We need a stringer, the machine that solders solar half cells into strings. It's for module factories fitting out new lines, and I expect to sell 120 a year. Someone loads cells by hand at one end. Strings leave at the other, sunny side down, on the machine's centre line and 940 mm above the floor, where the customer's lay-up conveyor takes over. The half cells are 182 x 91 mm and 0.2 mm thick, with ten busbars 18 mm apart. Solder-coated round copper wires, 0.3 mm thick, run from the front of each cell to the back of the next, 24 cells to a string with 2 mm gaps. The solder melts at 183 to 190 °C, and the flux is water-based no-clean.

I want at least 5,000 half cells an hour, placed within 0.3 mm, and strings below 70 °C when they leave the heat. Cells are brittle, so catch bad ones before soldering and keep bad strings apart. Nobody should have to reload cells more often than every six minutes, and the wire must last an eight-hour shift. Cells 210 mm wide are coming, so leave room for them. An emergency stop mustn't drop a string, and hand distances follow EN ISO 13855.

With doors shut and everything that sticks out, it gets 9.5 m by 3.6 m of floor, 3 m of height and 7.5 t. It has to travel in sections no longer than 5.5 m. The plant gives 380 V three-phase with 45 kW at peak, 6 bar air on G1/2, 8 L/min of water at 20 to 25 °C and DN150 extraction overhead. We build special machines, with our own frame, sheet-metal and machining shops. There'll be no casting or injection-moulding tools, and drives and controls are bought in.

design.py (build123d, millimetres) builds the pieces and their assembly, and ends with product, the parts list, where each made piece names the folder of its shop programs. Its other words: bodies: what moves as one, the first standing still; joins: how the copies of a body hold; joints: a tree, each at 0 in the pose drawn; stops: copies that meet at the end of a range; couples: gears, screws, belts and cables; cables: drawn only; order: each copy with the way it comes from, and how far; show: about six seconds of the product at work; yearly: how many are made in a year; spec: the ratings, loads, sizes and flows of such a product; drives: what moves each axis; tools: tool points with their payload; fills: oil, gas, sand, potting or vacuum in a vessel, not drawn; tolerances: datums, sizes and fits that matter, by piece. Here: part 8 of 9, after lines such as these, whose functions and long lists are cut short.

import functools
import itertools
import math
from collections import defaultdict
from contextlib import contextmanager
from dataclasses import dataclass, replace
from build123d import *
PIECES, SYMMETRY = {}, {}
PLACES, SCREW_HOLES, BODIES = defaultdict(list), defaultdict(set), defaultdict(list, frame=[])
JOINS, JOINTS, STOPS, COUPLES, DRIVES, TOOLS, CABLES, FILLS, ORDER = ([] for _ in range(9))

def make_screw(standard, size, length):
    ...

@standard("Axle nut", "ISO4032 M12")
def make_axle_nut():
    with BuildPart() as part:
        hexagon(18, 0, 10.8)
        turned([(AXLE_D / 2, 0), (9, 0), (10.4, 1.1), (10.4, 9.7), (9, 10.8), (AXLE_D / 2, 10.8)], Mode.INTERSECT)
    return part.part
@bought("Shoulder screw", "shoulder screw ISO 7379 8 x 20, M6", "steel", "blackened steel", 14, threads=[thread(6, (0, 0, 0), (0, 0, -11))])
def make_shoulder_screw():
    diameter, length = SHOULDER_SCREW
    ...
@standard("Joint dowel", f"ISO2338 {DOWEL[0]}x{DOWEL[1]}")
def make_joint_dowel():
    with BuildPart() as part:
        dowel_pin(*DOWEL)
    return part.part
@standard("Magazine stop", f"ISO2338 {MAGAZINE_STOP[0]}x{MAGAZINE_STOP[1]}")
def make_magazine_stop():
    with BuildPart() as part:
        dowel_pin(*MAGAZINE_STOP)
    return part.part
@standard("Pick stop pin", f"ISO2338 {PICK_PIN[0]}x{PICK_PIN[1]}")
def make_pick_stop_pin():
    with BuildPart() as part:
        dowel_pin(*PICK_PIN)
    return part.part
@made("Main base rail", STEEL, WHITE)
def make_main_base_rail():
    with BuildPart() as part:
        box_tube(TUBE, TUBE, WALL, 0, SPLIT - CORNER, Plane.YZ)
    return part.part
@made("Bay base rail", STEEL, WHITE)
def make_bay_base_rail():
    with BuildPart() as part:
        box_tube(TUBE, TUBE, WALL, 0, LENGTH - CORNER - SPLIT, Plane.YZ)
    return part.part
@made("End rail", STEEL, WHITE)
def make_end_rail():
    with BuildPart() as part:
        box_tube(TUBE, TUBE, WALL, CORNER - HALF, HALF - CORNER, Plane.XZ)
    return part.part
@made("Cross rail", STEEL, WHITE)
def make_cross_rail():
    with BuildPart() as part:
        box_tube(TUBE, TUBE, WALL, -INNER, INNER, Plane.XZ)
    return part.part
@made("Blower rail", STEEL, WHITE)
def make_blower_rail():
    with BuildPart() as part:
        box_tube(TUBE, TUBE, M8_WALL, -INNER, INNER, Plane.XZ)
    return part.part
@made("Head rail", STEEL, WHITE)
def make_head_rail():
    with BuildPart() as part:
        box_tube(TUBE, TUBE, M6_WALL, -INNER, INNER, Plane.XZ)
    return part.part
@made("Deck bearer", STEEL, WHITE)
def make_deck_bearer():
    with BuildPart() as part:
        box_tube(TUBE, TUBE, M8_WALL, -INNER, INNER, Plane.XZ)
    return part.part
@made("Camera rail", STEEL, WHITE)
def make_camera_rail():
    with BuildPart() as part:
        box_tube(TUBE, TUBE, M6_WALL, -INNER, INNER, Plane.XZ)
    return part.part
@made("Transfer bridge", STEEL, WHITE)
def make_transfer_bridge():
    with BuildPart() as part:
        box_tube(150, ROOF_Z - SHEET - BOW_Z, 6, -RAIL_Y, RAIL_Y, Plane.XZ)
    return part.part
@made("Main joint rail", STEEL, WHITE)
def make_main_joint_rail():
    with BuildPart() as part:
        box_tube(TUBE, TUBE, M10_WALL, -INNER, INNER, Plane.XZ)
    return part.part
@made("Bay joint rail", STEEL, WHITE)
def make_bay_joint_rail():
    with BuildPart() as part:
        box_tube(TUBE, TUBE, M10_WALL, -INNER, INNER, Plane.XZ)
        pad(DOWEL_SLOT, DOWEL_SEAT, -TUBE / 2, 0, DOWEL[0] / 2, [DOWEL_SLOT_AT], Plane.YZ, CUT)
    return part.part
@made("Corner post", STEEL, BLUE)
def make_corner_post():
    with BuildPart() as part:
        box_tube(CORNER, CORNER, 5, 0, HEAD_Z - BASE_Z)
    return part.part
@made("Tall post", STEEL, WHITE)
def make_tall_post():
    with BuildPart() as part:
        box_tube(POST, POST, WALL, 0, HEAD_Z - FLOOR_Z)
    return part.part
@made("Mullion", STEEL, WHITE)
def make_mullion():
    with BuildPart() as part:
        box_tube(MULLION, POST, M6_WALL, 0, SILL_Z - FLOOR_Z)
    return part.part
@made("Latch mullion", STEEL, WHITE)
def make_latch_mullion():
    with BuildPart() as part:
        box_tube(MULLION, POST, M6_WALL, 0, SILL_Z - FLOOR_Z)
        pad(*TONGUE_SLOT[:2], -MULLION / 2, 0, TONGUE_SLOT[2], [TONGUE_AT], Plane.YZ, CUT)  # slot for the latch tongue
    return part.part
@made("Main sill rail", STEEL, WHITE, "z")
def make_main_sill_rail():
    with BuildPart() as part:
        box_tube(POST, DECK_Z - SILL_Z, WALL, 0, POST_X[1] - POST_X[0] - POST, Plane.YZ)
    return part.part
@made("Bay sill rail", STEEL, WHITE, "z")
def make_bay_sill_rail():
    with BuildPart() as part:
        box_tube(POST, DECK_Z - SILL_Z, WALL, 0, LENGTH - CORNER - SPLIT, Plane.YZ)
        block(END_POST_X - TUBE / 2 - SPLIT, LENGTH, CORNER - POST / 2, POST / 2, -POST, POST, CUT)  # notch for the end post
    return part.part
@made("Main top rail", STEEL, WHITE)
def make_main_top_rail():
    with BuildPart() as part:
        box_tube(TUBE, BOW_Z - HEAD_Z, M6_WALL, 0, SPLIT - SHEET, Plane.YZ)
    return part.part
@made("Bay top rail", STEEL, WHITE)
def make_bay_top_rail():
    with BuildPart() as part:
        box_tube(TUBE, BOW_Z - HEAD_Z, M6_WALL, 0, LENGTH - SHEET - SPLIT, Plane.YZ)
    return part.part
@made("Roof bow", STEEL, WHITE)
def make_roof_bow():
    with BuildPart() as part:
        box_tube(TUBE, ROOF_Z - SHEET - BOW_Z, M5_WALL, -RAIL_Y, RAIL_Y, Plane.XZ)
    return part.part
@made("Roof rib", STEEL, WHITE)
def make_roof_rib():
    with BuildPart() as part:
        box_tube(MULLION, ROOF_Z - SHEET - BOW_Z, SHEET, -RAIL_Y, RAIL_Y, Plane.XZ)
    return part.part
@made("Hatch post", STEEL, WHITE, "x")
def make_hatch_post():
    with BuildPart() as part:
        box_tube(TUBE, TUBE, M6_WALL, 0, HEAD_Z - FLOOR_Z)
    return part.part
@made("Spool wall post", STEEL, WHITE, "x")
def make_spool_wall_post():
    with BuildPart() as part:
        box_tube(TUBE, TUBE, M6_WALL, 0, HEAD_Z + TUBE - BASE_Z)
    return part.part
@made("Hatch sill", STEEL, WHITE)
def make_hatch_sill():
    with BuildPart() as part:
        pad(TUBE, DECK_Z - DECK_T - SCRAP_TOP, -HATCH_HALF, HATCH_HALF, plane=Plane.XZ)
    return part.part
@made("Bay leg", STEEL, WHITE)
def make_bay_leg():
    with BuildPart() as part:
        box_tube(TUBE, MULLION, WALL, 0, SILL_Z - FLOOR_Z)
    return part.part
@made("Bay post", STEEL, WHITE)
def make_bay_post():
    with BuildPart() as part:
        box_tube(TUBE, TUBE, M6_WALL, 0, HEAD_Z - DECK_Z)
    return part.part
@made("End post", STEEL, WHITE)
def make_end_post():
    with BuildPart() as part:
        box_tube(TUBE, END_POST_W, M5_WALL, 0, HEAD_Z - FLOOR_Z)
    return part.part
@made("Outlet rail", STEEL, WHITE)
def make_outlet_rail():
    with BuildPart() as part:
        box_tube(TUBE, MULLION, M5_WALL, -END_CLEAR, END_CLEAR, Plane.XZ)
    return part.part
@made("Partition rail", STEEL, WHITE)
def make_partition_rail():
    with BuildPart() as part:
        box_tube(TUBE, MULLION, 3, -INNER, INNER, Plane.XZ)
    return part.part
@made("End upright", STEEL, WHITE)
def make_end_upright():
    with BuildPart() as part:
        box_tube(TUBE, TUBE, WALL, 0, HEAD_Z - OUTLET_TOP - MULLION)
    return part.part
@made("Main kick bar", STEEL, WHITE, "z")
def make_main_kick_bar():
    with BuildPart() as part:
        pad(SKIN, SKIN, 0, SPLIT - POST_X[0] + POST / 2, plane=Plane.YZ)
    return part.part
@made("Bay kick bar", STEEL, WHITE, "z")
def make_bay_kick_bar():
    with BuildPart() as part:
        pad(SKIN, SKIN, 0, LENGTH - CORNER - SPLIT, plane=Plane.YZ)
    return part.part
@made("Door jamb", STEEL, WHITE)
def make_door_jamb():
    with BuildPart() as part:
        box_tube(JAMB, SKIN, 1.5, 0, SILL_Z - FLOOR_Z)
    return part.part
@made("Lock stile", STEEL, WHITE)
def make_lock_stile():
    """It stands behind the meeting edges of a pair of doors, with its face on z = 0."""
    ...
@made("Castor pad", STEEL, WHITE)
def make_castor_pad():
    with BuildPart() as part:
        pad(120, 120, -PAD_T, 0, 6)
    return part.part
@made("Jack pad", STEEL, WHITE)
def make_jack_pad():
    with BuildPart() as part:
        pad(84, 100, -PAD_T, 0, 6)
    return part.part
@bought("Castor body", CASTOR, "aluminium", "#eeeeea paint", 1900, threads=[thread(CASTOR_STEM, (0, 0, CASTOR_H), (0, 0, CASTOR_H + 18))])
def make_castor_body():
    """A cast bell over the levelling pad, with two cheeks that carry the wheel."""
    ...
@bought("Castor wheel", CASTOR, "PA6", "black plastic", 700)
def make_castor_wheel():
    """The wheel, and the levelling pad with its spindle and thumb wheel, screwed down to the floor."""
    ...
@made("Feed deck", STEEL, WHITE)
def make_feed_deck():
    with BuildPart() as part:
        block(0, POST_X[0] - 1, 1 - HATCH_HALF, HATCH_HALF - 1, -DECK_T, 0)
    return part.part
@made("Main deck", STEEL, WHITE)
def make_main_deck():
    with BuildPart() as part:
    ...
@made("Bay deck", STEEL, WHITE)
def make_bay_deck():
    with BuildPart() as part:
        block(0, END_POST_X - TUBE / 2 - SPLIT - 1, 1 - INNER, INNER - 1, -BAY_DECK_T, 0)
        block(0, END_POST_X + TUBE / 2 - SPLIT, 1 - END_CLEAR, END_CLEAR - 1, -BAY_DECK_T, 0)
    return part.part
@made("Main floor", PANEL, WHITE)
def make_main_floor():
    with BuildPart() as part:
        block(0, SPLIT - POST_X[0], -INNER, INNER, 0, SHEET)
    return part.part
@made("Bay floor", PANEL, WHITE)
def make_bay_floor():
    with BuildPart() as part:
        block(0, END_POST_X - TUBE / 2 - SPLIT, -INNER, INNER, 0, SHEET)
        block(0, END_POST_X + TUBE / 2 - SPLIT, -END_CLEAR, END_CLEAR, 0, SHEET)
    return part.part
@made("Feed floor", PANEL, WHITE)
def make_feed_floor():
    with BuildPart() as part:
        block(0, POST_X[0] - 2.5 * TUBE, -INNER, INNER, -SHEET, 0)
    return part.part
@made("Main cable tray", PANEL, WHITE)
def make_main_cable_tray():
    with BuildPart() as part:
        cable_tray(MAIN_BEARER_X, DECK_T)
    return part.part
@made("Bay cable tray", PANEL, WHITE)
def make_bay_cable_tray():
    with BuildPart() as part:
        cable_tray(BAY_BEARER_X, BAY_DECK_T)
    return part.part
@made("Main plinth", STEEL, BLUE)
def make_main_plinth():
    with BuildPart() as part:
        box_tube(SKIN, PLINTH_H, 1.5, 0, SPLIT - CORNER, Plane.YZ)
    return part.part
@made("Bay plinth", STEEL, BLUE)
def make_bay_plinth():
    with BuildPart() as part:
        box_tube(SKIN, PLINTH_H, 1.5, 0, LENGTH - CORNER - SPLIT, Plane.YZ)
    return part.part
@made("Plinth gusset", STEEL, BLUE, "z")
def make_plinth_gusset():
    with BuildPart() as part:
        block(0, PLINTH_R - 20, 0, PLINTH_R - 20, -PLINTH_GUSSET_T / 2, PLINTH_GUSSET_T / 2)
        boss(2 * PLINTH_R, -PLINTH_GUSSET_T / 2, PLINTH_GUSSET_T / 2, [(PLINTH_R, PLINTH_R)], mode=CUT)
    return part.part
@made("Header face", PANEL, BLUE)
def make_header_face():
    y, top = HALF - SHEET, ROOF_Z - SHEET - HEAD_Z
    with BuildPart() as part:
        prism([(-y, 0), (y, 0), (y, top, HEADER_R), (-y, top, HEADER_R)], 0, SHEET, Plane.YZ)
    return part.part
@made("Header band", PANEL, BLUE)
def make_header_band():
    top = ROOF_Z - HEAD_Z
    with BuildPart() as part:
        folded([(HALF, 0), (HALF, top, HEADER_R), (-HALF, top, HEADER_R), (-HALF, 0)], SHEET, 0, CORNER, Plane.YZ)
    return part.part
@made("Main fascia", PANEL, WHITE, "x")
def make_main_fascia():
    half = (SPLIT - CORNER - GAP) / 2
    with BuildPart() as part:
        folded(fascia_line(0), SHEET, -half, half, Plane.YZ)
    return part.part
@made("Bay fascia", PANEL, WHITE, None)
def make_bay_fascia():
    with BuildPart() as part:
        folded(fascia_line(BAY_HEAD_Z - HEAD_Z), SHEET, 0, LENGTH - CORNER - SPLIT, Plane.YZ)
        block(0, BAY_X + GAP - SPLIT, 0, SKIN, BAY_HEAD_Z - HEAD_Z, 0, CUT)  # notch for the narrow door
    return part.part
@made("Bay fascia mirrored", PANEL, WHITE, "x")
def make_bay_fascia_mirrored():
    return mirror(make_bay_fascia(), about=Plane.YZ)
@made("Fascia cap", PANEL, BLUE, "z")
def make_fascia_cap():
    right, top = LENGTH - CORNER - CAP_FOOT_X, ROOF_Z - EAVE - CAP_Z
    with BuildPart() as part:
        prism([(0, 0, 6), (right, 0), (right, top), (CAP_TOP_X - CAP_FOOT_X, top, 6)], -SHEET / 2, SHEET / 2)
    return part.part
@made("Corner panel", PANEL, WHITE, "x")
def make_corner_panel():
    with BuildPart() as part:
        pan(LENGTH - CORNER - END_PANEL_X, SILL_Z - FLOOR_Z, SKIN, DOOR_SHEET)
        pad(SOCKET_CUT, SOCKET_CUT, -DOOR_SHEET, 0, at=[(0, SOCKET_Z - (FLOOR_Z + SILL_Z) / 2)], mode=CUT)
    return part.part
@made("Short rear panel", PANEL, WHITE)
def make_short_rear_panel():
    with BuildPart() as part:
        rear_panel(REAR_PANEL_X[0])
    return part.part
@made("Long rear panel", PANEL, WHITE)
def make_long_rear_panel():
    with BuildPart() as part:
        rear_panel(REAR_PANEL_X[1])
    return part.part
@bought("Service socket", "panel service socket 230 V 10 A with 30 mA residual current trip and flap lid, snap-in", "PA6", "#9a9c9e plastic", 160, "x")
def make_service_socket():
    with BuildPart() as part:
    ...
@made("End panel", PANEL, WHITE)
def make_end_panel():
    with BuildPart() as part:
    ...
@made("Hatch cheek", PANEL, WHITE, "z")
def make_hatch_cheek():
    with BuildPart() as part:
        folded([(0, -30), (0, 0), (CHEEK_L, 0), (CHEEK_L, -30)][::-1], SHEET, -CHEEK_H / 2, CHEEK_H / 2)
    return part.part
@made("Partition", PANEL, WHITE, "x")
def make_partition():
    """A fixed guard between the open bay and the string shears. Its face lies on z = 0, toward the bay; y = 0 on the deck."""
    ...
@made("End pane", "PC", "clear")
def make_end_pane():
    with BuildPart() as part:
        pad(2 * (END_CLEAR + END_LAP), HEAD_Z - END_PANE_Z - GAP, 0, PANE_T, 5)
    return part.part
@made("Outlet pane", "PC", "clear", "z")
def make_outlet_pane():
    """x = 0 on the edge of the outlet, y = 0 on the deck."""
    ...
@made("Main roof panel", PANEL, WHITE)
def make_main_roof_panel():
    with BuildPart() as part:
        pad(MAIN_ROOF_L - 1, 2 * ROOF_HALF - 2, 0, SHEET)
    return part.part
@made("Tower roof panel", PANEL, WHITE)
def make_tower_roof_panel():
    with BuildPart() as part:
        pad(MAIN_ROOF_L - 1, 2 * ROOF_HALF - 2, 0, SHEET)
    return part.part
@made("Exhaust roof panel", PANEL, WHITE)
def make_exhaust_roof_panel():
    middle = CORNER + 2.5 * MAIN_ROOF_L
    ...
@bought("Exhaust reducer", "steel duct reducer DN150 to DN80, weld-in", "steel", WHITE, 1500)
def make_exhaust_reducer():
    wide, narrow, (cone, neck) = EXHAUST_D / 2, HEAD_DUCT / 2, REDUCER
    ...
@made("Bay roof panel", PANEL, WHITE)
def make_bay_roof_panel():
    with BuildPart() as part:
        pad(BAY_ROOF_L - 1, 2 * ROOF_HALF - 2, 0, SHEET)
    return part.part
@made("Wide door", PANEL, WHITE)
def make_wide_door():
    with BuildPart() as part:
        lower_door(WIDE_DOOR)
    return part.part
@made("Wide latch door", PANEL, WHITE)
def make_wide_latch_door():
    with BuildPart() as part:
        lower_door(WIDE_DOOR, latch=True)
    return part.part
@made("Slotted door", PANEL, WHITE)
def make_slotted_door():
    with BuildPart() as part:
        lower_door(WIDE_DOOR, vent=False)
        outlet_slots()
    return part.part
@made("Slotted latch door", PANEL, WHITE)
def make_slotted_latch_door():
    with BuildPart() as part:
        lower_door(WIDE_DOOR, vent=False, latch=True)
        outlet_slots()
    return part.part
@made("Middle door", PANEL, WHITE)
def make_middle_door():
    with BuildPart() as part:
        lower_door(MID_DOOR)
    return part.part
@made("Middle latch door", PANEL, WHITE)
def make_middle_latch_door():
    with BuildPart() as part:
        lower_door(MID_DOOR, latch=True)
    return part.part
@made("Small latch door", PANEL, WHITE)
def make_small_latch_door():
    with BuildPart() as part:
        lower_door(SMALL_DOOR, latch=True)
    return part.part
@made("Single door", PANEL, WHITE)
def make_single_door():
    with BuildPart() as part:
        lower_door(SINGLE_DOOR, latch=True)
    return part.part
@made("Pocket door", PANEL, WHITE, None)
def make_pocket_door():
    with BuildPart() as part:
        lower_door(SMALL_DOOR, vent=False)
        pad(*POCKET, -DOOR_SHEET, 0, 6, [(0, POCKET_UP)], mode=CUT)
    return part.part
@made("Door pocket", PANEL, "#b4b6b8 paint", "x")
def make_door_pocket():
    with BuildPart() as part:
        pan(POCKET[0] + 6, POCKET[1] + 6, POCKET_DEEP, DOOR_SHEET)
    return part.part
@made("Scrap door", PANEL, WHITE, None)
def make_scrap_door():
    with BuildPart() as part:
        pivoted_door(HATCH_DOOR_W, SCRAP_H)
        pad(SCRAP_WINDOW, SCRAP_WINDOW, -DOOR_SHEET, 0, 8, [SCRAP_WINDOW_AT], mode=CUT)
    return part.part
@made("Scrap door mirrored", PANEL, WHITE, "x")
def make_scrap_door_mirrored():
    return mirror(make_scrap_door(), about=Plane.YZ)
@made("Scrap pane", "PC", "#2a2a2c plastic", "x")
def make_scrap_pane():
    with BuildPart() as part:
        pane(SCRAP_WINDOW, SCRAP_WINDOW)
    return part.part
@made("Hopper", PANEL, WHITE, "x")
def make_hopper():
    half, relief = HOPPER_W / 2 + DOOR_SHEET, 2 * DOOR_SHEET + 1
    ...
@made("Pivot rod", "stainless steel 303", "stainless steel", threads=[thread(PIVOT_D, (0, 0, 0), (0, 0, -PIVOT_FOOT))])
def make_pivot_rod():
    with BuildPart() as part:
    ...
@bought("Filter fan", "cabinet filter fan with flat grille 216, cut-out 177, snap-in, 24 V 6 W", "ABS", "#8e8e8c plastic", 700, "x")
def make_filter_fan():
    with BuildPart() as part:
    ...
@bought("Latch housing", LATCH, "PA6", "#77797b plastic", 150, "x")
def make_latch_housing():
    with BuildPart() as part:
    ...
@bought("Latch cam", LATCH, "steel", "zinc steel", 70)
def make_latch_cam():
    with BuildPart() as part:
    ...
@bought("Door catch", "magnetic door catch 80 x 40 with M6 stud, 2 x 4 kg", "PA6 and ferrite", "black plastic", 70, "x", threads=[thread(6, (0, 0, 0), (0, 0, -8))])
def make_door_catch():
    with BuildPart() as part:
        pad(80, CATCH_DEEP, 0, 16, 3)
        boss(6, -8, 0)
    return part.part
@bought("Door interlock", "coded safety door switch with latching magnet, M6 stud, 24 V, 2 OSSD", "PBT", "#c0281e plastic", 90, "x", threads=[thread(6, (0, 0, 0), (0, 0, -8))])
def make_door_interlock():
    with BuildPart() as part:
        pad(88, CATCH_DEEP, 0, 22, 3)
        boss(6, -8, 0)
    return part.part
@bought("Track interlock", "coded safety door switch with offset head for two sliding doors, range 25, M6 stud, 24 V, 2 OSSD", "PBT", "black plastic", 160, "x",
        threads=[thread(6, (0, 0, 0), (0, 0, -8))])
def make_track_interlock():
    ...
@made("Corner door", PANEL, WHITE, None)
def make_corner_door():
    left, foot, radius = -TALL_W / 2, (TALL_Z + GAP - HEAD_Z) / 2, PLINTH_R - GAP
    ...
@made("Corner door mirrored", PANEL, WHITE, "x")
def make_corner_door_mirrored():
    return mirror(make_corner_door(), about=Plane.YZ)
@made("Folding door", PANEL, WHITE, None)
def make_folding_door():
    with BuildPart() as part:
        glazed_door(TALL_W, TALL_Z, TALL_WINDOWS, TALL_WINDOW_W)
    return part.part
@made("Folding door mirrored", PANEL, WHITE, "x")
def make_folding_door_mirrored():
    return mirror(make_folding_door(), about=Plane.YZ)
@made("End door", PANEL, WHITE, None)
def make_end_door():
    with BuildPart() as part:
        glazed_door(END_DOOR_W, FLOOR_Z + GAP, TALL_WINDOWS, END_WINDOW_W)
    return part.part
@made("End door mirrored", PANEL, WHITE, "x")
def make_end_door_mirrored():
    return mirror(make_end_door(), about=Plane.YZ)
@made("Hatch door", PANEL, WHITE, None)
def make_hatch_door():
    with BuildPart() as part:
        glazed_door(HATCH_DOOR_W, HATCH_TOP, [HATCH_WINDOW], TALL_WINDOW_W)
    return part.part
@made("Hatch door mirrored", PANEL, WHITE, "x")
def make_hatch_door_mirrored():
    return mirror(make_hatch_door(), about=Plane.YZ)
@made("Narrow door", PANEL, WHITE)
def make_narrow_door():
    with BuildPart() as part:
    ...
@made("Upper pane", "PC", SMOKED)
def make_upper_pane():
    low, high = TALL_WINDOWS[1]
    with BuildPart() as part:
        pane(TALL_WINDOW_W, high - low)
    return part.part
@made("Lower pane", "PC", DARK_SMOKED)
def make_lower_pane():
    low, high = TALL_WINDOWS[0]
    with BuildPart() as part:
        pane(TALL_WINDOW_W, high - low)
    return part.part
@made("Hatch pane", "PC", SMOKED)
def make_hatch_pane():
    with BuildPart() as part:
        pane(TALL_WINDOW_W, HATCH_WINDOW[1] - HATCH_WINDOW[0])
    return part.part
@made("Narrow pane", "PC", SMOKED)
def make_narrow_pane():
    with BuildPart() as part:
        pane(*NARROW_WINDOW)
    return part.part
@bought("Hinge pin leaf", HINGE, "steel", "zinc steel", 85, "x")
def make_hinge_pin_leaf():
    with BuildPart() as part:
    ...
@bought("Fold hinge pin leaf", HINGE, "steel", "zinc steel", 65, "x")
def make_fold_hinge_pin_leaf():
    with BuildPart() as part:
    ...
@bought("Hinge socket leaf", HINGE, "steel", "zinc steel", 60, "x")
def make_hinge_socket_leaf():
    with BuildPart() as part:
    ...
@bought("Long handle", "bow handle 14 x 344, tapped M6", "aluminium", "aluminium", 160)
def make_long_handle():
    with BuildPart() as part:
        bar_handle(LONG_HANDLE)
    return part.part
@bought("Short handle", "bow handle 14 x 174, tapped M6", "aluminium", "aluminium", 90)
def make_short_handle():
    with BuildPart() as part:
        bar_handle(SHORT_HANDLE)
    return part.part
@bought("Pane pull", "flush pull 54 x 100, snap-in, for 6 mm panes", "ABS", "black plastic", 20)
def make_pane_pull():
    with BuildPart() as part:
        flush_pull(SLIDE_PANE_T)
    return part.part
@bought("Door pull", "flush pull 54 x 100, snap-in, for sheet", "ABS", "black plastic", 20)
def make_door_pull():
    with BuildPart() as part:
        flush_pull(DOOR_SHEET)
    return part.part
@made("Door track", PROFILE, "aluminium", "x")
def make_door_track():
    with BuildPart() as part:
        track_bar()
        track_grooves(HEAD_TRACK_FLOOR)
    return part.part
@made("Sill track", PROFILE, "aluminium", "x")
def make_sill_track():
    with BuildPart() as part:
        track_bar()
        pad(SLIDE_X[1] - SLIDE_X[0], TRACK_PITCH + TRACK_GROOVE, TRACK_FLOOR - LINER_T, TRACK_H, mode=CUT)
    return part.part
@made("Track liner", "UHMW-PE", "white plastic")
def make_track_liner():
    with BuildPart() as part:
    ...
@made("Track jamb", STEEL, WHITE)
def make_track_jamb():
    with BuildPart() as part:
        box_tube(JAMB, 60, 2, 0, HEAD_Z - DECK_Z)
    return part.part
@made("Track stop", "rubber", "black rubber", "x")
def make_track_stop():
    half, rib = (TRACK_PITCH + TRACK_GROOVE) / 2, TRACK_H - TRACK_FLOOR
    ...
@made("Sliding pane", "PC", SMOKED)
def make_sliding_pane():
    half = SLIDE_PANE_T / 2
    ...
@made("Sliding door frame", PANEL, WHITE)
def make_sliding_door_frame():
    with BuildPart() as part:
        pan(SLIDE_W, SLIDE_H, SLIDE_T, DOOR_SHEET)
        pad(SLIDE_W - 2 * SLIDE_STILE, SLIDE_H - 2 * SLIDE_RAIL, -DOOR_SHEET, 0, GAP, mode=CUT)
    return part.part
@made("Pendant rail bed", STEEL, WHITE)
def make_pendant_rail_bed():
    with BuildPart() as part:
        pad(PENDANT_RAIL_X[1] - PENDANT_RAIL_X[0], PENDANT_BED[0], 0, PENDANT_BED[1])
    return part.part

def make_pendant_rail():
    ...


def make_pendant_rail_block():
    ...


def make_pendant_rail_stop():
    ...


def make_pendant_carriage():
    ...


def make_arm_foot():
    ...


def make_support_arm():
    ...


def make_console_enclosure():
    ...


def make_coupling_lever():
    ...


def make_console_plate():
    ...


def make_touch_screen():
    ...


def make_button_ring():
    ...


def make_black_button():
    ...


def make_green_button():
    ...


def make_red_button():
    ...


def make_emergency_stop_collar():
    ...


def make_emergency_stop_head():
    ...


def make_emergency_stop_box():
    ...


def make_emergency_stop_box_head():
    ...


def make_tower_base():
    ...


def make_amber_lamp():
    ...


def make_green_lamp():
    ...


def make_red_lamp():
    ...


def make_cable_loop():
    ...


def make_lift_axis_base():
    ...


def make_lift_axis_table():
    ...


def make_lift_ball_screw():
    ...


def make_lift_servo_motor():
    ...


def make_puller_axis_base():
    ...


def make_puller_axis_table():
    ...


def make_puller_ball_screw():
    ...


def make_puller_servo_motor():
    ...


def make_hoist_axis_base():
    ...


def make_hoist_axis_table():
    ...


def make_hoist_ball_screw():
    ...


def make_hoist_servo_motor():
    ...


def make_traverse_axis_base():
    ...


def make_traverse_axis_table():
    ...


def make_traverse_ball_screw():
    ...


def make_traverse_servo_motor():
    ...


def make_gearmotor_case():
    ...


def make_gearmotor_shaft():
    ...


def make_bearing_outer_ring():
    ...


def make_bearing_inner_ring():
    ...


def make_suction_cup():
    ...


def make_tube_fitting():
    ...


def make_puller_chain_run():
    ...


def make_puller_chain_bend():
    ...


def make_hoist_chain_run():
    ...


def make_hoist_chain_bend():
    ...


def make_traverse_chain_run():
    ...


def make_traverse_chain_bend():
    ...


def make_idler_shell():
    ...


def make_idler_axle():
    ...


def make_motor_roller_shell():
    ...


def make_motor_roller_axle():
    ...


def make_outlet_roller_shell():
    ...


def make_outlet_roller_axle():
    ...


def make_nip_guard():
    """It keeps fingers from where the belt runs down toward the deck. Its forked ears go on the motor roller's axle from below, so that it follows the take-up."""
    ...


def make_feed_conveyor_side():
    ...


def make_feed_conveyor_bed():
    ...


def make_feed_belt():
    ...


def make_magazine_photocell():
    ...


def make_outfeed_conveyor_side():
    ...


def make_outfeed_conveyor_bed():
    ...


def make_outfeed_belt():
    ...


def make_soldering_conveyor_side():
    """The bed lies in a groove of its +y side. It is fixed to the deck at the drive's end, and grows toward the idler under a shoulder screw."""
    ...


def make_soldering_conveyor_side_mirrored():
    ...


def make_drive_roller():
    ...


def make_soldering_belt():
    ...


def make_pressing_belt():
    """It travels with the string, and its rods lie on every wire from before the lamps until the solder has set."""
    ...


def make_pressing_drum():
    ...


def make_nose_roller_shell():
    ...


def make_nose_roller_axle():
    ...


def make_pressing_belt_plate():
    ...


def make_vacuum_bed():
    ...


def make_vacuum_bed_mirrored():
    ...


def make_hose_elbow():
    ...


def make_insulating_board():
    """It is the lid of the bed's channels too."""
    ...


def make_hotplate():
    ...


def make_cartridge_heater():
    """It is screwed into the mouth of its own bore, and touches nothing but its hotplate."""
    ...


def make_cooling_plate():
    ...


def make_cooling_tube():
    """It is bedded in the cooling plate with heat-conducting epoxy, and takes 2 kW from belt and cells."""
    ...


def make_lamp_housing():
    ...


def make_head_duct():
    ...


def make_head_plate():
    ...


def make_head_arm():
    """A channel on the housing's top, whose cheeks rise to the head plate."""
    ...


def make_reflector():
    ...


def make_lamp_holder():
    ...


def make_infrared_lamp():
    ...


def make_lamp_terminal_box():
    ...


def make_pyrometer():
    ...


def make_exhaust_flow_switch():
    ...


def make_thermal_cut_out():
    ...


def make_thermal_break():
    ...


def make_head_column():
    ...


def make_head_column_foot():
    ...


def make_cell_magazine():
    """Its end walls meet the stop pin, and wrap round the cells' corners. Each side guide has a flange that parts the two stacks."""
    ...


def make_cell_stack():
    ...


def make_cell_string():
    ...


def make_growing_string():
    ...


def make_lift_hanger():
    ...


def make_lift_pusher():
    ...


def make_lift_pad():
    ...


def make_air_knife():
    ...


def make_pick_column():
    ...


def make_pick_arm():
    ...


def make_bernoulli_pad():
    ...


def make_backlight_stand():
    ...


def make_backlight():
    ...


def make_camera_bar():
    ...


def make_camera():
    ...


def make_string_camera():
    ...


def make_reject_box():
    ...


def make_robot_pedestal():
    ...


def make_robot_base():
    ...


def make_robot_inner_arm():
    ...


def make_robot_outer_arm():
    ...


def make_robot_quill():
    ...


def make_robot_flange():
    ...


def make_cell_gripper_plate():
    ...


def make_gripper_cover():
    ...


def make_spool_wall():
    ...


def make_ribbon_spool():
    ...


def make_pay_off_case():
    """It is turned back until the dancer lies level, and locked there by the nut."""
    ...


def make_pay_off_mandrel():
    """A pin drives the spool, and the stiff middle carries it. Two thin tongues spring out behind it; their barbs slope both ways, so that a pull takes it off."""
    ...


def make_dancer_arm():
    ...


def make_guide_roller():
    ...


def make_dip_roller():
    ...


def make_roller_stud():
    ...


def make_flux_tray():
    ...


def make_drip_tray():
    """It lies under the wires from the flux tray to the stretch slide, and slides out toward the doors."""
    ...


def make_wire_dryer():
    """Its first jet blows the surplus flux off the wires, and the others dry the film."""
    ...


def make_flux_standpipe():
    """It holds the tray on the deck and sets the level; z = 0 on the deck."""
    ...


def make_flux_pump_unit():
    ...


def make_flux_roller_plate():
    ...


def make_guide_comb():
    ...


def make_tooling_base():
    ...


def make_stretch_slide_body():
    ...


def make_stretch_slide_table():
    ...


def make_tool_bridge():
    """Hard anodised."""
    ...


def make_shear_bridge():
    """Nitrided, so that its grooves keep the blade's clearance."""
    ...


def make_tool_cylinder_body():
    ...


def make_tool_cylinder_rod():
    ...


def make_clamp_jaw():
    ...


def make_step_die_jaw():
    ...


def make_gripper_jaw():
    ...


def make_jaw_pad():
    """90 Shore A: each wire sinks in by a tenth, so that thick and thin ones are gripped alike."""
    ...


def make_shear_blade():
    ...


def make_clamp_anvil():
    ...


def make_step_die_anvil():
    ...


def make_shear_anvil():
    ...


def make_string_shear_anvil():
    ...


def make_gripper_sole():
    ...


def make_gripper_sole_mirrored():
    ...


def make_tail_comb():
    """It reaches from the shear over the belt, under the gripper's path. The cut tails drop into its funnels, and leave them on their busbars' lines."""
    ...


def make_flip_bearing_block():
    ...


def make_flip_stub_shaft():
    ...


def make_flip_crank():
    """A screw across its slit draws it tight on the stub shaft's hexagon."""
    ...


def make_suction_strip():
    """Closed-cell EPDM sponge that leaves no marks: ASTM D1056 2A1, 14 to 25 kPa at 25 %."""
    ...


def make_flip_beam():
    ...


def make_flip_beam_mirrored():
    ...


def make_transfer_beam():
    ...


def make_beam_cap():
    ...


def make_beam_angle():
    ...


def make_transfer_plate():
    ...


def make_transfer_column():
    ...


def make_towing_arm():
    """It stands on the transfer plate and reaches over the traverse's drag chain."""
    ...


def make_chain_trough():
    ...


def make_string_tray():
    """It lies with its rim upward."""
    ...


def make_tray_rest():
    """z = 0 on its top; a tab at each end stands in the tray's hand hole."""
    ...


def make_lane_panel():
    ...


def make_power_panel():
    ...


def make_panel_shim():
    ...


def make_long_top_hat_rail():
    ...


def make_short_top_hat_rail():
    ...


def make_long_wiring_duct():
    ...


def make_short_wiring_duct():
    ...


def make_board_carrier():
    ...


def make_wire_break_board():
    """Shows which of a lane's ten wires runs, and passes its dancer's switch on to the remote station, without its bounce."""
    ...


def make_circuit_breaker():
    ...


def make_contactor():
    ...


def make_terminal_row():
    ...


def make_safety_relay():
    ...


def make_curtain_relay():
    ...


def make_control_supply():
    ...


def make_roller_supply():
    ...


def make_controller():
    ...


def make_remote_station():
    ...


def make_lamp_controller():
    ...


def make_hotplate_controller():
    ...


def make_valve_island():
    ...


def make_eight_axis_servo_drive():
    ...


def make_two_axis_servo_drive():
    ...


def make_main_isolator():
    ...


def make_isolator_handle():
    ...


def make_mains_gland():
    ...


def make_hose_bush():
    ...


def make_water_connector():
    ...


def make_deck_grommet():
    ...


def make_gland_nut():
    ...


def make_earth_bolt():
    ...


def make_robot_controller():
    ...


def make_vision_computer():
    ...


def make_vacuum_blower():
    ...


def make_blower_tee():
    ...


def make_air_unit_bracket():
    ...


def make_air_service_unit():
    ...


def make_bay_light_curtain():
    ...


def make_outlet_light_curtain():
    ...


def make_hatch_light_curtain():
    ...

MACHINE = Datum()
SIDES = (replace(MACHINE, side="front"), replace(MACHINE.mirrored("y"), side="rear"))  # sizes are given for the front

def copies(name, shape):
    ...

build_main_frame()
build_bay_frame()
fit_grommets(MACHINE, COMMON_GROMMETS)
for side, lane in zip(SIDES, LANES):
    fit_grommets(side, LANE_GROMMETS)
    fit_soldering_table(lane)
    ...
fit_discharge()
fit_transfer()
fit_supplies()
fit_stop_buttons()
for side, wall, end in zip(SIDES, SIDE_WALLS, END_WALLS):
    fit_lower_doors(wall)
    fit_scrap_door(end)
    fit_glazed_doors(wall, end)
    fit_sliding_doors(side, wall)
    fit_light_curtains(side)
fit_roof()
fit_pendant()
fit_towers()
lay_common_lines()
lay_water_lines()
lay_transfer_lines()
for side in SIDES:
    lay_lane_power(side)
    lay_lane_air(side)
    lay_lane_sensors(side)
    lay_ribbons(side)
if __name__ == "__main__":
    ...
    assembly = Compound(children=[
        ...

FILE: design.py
        *copies("Pendant rail", make_pendant_rail()),  # Pendant rail
        *copies("Pendant rail block", make_pendant_rail_block()),  # Pendant rail block
        *copies("Pendant rail stop", make_pendant_rail_stop()),  # Pendant rail stop
        *copies("Pendant carriage", make_pendant_carriage()),  # Pendant carriage
        *copies("Arm foot", make_arm_foot()),  # Arm foot
        *copies("Support arm", make_support_arm()),  # Support arm
        *copies("Console enclosure", make_console_enclosure()),  # Console enclosure
        *copies("Coupling lever", make_coupling_lever()),  # Coupling lever
        *copies("Console plate", make_console_plate()),  # Console plate
        *copies("Touch screen", make_touch_screen()),  # Touch screen
        *copies("Button ring", make_button_ring()),  # Button ring
        *copies("Black button", make_black_button()),  # Black button
        *copies("Green button", make_green_button()),  # Green button
        *copies("Red button", make_red_button()),  # Red button
        *copies("Emergency stop collar", make_emergency_stop_collar()),  # Emergency stop collar
        *copies("Emergency stop head", make_emergency_stop_head()),  # Emergency stop head
        *copies("Emergency stop box", make_emergency_stop_box()),  # Emergency stop box
        *copies("Emergency stop box head", make_emergency_stop_box_head()),  # Emergency stop box head
        *copies("Tower base", make_tower_base()),  # Tower base
        *copies("Amber lamp", make_amber_lamp()),  # Amber lamp
        *copies("Green lamp", make_green_lamp()),  # Green lamp
        *copies("Red lamp", make_red_lamp()),  # Red lamp
        *copies("Cable loop", make_cable_loop()),  # Cable loop
        *copies("Lift axis base", make_lift_axis_base()),  # Lift axis base
        *copies("Lift axis table", make_lift_axis_table()),  # Lift axis table
        *copies("Lift ball screw", make_lift_ball_screw()),  # Lift ball screw
        *copies("Lift servo motor", make_lift_servo_motor()),  # Lift servo motor
        *copies("Puller axis base", make_puller_axis_base()),  # Puller axis base
        *copies("Puller axis table", make_puller_axis_table()),  # Puller axis table

        *copies("Puller ball screw", make_puller_ball_screw()),  # Puller ball screw
        *copies("Puller servo motor", make_puller_servo_motor()),  # Puller servo motor
        *copies("Hoist axis base", make_hoist_axis_base()),  # Hoist axis base
        *copies("Hoist axis table", make_hoist_axis_table()),  # Hoist axis table
        *copies("Hoist ball screw", make_hoist_ball_screw()),  # Hoist ball screw
        *copies("Hoist servo motor", make_hoist_servo_motor()),  # Hoist servo motor
        *copies("Traverse axis base", make_traverse_axis_base()),  # Traverse axis base
        *copies("Traverse axis table", make_traverse_axis_table()),  # Traverse axis table
        *copies("Traverse ball screw", make_traverse_ball_screw()),  # Traverse ball screw
        *copies("Traverse servo motor", make_traverse_servo_motor()),  # Traverse servo motor
        *copies("Gearmotor case", make_gearmotor_case()),  # Gearmotor case
        *copies("Gearmotor shaft", make_gearmotor_shaft()),  # Gearmotor shaft
        *copies("Bearing outer ring", make_bearing_outer_ring()),  # Bearing outer ring
        *copies("Bearing inner ring", make_bearing_inner_ring()),  # Bearing inner ring
        *copies("Suction cup", make_suction_cup()),  # Suction cup
        *copies("Tube fitting", make_tube_fitting()),  # Tube fitting
        *copies("Puller chain run", make_puller_chain_run()),  # Puller chain run
        *copies("Puller chain bend", make_puller_chain_bend()),  # Puller chain bend
        *copies("Hoist chain run", make_hoist_chain_run()),  # Hoist chain run
        *copies("Hoist chain bend", make_hoist_chain_bend()),  # Hoist chain bend
        *copies("Traverse chain run", make_traverse_chain_run()),  # Traverse chain run
        *copies("Traverse chain bend", make_traverse_chain_bend()),  # Traverse chain bend
        *copies("Idler shell", make_idler_shell()),  # Idler shell
        *copies("Idler axle", make_idler_axle()),  # Idler axle
        *copies("Motor roller shell", make_motor_roller_shell()),  # Motor roller shell
        *copies("Motor roller axle", make_motor_roller_axle()),  # Motor roller axle
        *copies("Outlet roller shell", make_outlet_roller_shell()),  # Outlet roller shell
        *copies("Outlet roller axle", make_outlet_roller_axle()),  # Outlet roller axle
        *copies("Nip guard", make_nip_guard()),  # Nip guard
        *copies("Feed conveyor side", make_feed_conveyor_side()),  # Feed conveyor side
        *copies("Feed conveyor bed", make_feed_conveyor_bed()),  # Feed conveyor bed
        *copies("Feed belt", make_feed_belt()),  # Feed belt
        *copies("Magazine photocell", make_magazine_photocell()),
        *copies("Outfeed conveyor side", make_outfeed_conveyor_side()),  # Outfeed conveyor side
        *copies("Outfeed conveyor bed", make_outfeed_conveyor_bed()),  # Outfeed conveyor bed
        *copies("Outfeed belt", make_outfeed_belt()),  # Outfeed belt
        *copies("Soldering conveyor side", make_soldering_conveyor_side()),  # Soldering conveyor side
        *copies("Soldering conveyor side mirrored", make_soldering_conveyor_side_mirrored()),  # Soldering conveyor side mirrored
        *copies("Drive roller", make_drive_roller()),  # Drive roller
        *copies("Soldering belt", make_soldering_belt()),  # Soldering belt
        *copies("Pressing belt", make_pressing_belt()),  # Pressing belt
        *copies("Pressing drum", make_pressing_drum()),  # Pressing drum
        *copies("Nose roller shell", make_nose_roller_shell()),  # Nose roller shell
        *copies("Nose roller axle", make_nose_roller_axle()),  # Nose roller axle
        *copies("Pressing belt plate", make_pressing_belt_plate()),  # Pressing belt plate
        *copies("Vacuum bed", make_vacuum_bed()),  # Vacuum bed
        *copies("Vacuum bed mirrored", make_vacuum_bed_mirrored()),  # Vacuum bed mirrored
        *copies("Hose elbow", make_hose_elbow()),  # Hose elbow
        *copies("Insulating board", make_insulating_board()),  # Insulating board
        *copies("Hotplate", make_hotplate()),  # Hotplate
        *copies("Cartridge heater", make_cartridge_heater()),  # Cartridge heater
        *copies("Cooling plate", make_cooling_plate()),  # Cooling plate
        *copies("Cooling tube", make_cooling_tube()),  # Cooling tube
        *copies("Lamp housing", make_lamp_housing()),  # Lamp housing
        *copies("Head duct", make_head_duct()),  # Head duct
        *copies("Head plate", make_head_plate()),  # Head plate
        *copies("Head arm", make_head_arm()),  # Head arm
        *copies("Reflector", make_reflector()),  # Reflector
        *copies("Lamp holder", make_lamp_holder()),  # Lamp holder
        *copies("Infrared lamp", make_infrared_lamp()),  # Infrared lamp
        *copies("Lamp terminal box", make_lamp_terminal_box()),  # Lamp terminal box
        *copies("Pyrometer", make_pyrometer()),  # Pyrometer
        *copies("Exhaust flow switch", make_exhaust_flow_switch()),  # Exhaust flow switch
        *copies("Thermal cut-out", make_thermal_cut_out()),  # Thermal cut-out
        *copies("Thermal break", make_thermal_break()),  # Thermal break
        *copies("Head column", make_head_column()),  # Head column
        *copies("Head column foot", make_head_column_foot()),  # Head column foot
        *copies("Cell magazine", make_cell_magazine()),  # Cell magazine
        *copies("Cell stack", make_cell_stack()),  # Cell stack
        *copies("Cell string", make_cell_string()),  # Cell string
        *copies("Growing string", make_growing_string()),  # Growing string
        *copies("Lift hanger", make_lift_hanger()),  # Lift hanger
        *copies("Lift pusher", make_lift_pusher()),  # Lift pusher
        *copies("Lift pad", make_lift_pad()),  # Lift pad
        *copies("Air knife", make_air_knife()),  # Air knife
        *copies("Pick column", make_pick_column()),  # Pick column
        *copies("Pick arm", make_pick_arm()),  # Pick arm
        *copies("Bernoulli pad", make_bernoulli_pad()),  # Bernoulli pad
        *copies("Backlight stand", make_backlight_stand()),  # Backlight stand
        *copies("Backlight", make_backlight()),  # Backlight
        *copies("Camera bar", make_camera_bar()),  # Camera bar
        *copies("Camera", make_camera()),  # Camera
        *copies("String camera", make_string_camera()),  # String camera
        *copies("Reject box", make_reject_box()),  # Reject box
        *copies("Robot pedestal", make_robot_pedestal()),  # Robot pedestal
        *copies("Robot base", make_robot_base()),  # Robot base
        *copies("Robot inner arm", make_robot_inner_arm()),  # Robot inner arm
        *copies("Robot outer arm", make_robot_outer_arm()),  # Robot outer arm
        *copies("Robot quill", make_robot_quill()),  # Robot quill
        *copies("Robot flange", make_robot_flange()),  # Robot flange
        *copies("Cell gripper plate", make_cell_gripper_plate()),  # Cell gripper plate
        *copies("Gripper cover", make_gripper_cover()),  # Gripper cover
        *copies("Spool wall", make_spool_wall()),  # Spool wall
        *copies("Ribbon spool", make_ribbon_spool()),  # Ribbon spool
        *copies("Pay-off case", make_pay_off_case()),  # Pay-off case
        *copies("Pay-off mandrel", make_pay_off_mandrel()),  # Pay-off mandrel
        *copies("Dancer arm", make_dancer_arm()),  # Dancer arm
        *copies("Guide roller", make_guide_roller()),  # Guide roller
        *copies("Dip roller", make_dip_roller()),  # Dip roller
        *copies("Roller stud", make_roller_stud()),  # Roller stud
        *copies("Flux tray", make_flux_tray()),  # Flux tray
        *copies("Drip tray", make_drip_tray()),  # Drip tray
        *copies("Wire dryer", make_wire_dryer()),  # Wire dryer
        *copies("Flux standpipe", make_flux_standpipe()),  # Flux standpipe
        *copies("Flux pump unit", make_flux_pump_unit()),  # Flux pump unit
        *copies("Flux roller plate", make_flux_roller_plate()),  # Flux roller plate
        *copies("Guide comb", make_guide_comb()),  # Guide comb
        *copies("Tooling base", make_tooling_base()),  # Tooling base
        *copies("Stretch slide body", make_stretch_slide_body()),  # Stretch slide body
        *copies("Stretch slide table", make_stretch_slide_table()),  # Stretch slide table
        *copies("Tool bridge", make_tool_bridge()),  # Tool bridge
        *copies("Shear bridge", make_shear_bridge()),  # Shear bridge
        *copies("Tool cylinder body", make_tool_cylinder_body()),  # Tool cylinder body
        *copies("Tool cylinder rod", make_tool_cylinder_rod()),  # Tool cylinder rod
        *copies("Clamp jaw", make_clamp_jaw()),  # Clamp jaw
        *copies("Step die jaw", make_step_die_jaw()),  # Step die jaw
        *copies("Gripper jaw", make_gripper_jaw()),  # Gripper jaw
        *copies("Jaw pad", make_jaw_pad()),  # Jaw pad
        *copies("Shear blade", make_shear_blade()),  # Shear blade
        *copies("Clamp anvil", make_clamp_anvil()),  # Clamp anvil
        *copies("Step die anvil", make_step_die_anvil()),  # Step die anvil
        *copies("Shear anvil", make_shear_anvil()),  # Shear anvil
        *copies("String shear anvil", make_string_shear_anvil()),  # String shear anvil
        *copies("Gripper sole", make_gripper_sole()),  # Gripper sole
        *copies("Gripper sole mirrored", make_gripper_sole_mirrored()),  # Gripper sole mirrored
        *copies("Tail comb", make_tail_comb()),  # Tail comb
        *copies("Flip bearing block", make_flip_bearing_block()),  # Flip bearing block
        *copies("Flip stub shaft", make_flip_stub_shaft()),  # Flip stub shaft
        *copies("Flip crank", make_flip_crank()),  # Flip crank
        *copies("Suction strip", make_suction_strip()),  # Suction strip
        *copies("Flip beam", make_flip_beam()),  # Flip beam
        *copies("Flip beam mirrored", make_flip_beam_mirrored()),  # Flip beam mirrored
        *copies("Transfer beam", make_transfer_beam()),  # Transfer beam
        *copies("Beam cap", make_beam_cap()),  # Beam cap
        *copies("Beam angle", make_beam_angle()),  # Beam angle
        *copies("Transfer plate", make_transfer_plate()),  # Transfer plate
        *copies("Transfer column", make_transfer_column()),  # Transfer column
        *copies("Towing arm", make_towing_arm()),  # Towing arm
        *copies("Chain trough", make_chain_trough()),  # Chain trough
        *copies("String tray", make_string_tray()),  # String tray
        *copies("Tray rest", make_tray_rest()),  # Tray rest
        *copies("Lane panel", make_lane_panel()),  # Lane panel
        *copies("Power panel", make_power_panel()),  # Power panel
        *copies("Panel shim", make_panel_shim()),  # Panel shim
        *copies("Long top-hat rail", make_long_top_hat_rail()),  # Long top-hat rail
        *copies("Short top-hat rail", make_short_top_hat_rail()),  # Short top-hat rail
        *copies("Long wiring duct", make_long_wiring_duct()),  # Long wiring duct
        *copies("Short wiring duct", make_short_wiring_duct()),  # Short wiring duct
        *copies("Board carrier", make_board_carrier()),  # Board carrier
        *copies("Wire-break board", make_wire_break_board()),  # Wire-break board
        *copies("Circuit breaker", make_circuit_breaker()),  # Circuit breaker
        *copies("Contactor", make_contactor()),  # Contactor
        *copies("Terminal row", make_terminal_row()),  # Terminal row
        *copies("Safety relay", make_safety_relay()),  # Safety relay
        *copies("Curtain relay", make_curtain_relay()),  # Curtain relay
        *copies("Control supply", make_control_supply()),  # Control supply
        *copies("Roller supply", make_roller_supply()),  # Roller supply
        *copies("Controller", make_controller()),  # Controller
        *copies("Remote station", make_remote_station()),  # Remote station
        *copies("Lamp controller", make_lamp_controller()),  # Lamp controller
        *copies("Hotplate controller", make_hotplate_controller()),  # Hotplate controller
        *copies("Valve island", make_valve_island()),  # Valve island
        *copies("Eight-axis servo drive", make_eight_axis_servo_drive()),  # Eight-axis servo drive
        *copies("Two-axis servo drive", make_two_axis_servo_drive()),  # Two-axis servo drive
        *copies("Main isolator", make_main_isolator()),  # Main isolator
        *copies("Isolator handle", make_isolator_handle()),  # Isolator handle
        *copies("Mains gland", make_mains_gland()),  # Mains gland
        *copies("Hose bush", make_hose_bush()),  # Hose bush
        *copies("Water connector", make_water_connector()),  # Water connector
        *copies("Deck grommet", make_deck_grommet()),  # Deck grommet
        *copies("Gland nut", make_gland_nut()),  # Gland nut
        *copies("Earth bolt", make_earth_bolt()),  # Earth bolt
        *copies("Robot controller", make_robot_controller()),  # Robot controller
        *copies("Vision computer", make_vision_computer()),  # Vision computer
        *copies("Vacuum blower", make_vacuum_blower()),  # Vacuum blower
        *copies("Blower tee", make_blower_tee()),  # Blower tee
        *copies("Air unit bracket", make_air_unit_bracket()),  # Air unit bracket
        *copies("Air service unit", make_air_service_unit()),  # Air service unit
        *copies("Bay light curtain", make_bay_light_curtain()),  # Bay light curtain
        *copies("Outlet light curtain", make_outlet_light_curtain()),  # Outlet light curtain
        *copies("Hatch light curtain", make_hatch_light_curtain()),  # Hatch light curtain
        *copies("Hexagon screw M6x40, thread lock", make_screw("ISO4017", 6, 40)),  # Hexagon screw M6x40, thread lock
        *copies("Set screw M6x8, thread lock", make_screw("ISO4026", 6, 8)),  # Set screw M6x8, thread lock
        *copies("Set screw M6x12, thread lock", make_screw("ISO4026", 6, 12)),  # Set screw M6x12, thread lock
        *copies("Set screw M6x20, thread lock", make_screw("ISO4026", 6, 20)),  # Set screw M6x20, thread lock
        *copies("Cap screw M4x10, thread lock", make_screw("ISO4762", 4, 10)),  # Cap screw M4x10, thread lock
        *copies("Cap screw M4x12, thread lock", make_screw("ISO4762", 4, 12)),  # Cap screw M4x12, thread lock
        *copies("Cap screw M5x16", make_screw("ISO4762", 5, 16)),  # Cap screw M5x16
        *copies("Cap screw M5x16, thread lock", make_screw("ISO4762", 5, 16)),  # Cap screw M5x16, thread lock
        *copies("Cap screw M5x20", make_screw("ISO4762", 5, 20)),  # Cap screw M5x20
        *copies("Cap screw M5x30", make_screw("ISO4762", 5, 30)),  # Cap screw M5x30
        *copies("Cap screw M6x16", make_screw("ISO4762", 6, 16)),  # Cap screw M6x16
        *copies("Cap screw M6x16, thread lock", make_screw("ISO4762", 6, 16)),  # Cap screw M6x16, thread lock
        *copies("Cap screw M6x20", make_screw("ISO4762", 6, 20)),  # Cap screw M6x20
        *copies("Cap screw M6x20, thread lock", make_screw("ISO4762", 6, 20)),  # Cap screw M6x20, thread lock
        *copies("Cap screw M6x25", make_screw("ISO4762", 6, 25)),  # Cap screw M6x25
        *copies("Cap screw M6x25, thread lock", make_screw("ISO4762", 6, 25)),  # Cap screw M6x25, thread lock
        *copies("Cap screw M6x30", make_screw("ISO4762", 6, 30)),  # Cap screw M6x30
        *copies("Cap screw M6x30, thread lock", make_screw("ISO4762", 6, 30)),  # Cap screw M6x30, thread lock
        *copies("Cap screw M6x35", make_screw("ISO4762", 6, 35)),  # Cap screw M6x35
        *copies("Cap screw M6x50, thread lock", make_screw("ISO4762", 6, 50)),  # Cap screw M6x50, thread lock
        *copies("Cap screw M6x55, thread lock", make_screw("ISO4762", 6, 55)),  # Cap screw M6x55, thread lock
        *copies("Cap screw M6x70", make_screw("ISO4762", 6, 70)),  # Cap screw M6x70
        *copies("Cap screw M6x110", make_screw("ISO4762", 6, 110)),  # Cap screw M6x110
        *copies("Cap screw M6x130", make_screw("ISO4762", 6, 130)),  # Cap screw M6x130
        *copies("Cap screw M8x12, thread lock", make_screw("ISO4762", 8, 12)),  # Cap screw M8x12, thread lock
        *copies("Cap screw M8x16", make_screw("ISO4762", 8, 16)),  # Cap screw M8x16
        *copies("Cap screw M8x20", make_screw("ISO4762", 8, 20)),  # Cap screw M8x20
        *copies("Cap screw M8x20, thread lock", make_screw("ISO4762", 8, 20)),  # Cap screw M8x20, thread lock
        *copies("Cap screw M8x25", make_screw("ISO4762", 8, 25)),  # Cap screw M8x25
        *copies("Cap screw M8x30", make_screw("ISO4762", 8, 30)),  # Cap screw M8x30
        *copies("Cap screw M8x35, thread lock", make_screw("ISO4762", 8, 35)),  # Cap screw M8x35, thread lock
        *copies("Cap screw M8x90", make_screw("ISO4762", 8, 90)),  # Cap screw M8x90
        *copies("Cap screw M10x90", make_screw("ISO4762", 10, 90)),  # Cap screw M10x90
        *copies("Button screw M4x6, thread lock", make_screw("ISO7380", 4, 6)),  # Button screw M4x6, thread lock
        *copies("Button screw M4x8", make_screw("ISO7380", 4, 8)),  # Button screw M4x8
        *copies("Button screw M4x8, thread lock", make_screw("ISO7380", 4, 8)),  # Button screw M4x8, thread lock
        *copies("Button screw M4x10, thread lock", make_screw("ISO7380", 4, 10)),  # Button screw M4x10, thread lock
        *copies("Button screw M5x6, thread lock", make_screw("ISO7380", 5, 6)),  # Button screw M5x6, thread lock
        *copies("Button screw M5x10", make_screw("ISO7380", 5, 10)),  # Button screw M5x10
        *copies("Button screw M5x10, thread lock", make_screw("ISO7380", 5, 10)),  # Button screw M5x10, thread lock
        *copies("Button screw M5x16", make_screw("ISO7380", 5, 16)),  # Button screw M5x16
        *copies("Button screw M6x10, thread lock", make_screw("ISO7380", 6, 10)),  # Button screw M6x10, thread lock
        *copies("Button screw M6x12", make_screw("ISO7380", 6, 12)),  # Button screw M6x12
        *copies("Button screw M6x16", make_screw("ISO7380", 6, 16)),  # Button screw M6x16
    ])

product = {
    "name": "Solar cell tabber-stringer",
    "yearly": 120,

    "pieces": PIECES,
    "bodies": dict(BODIES),
    "joins": JOINS,
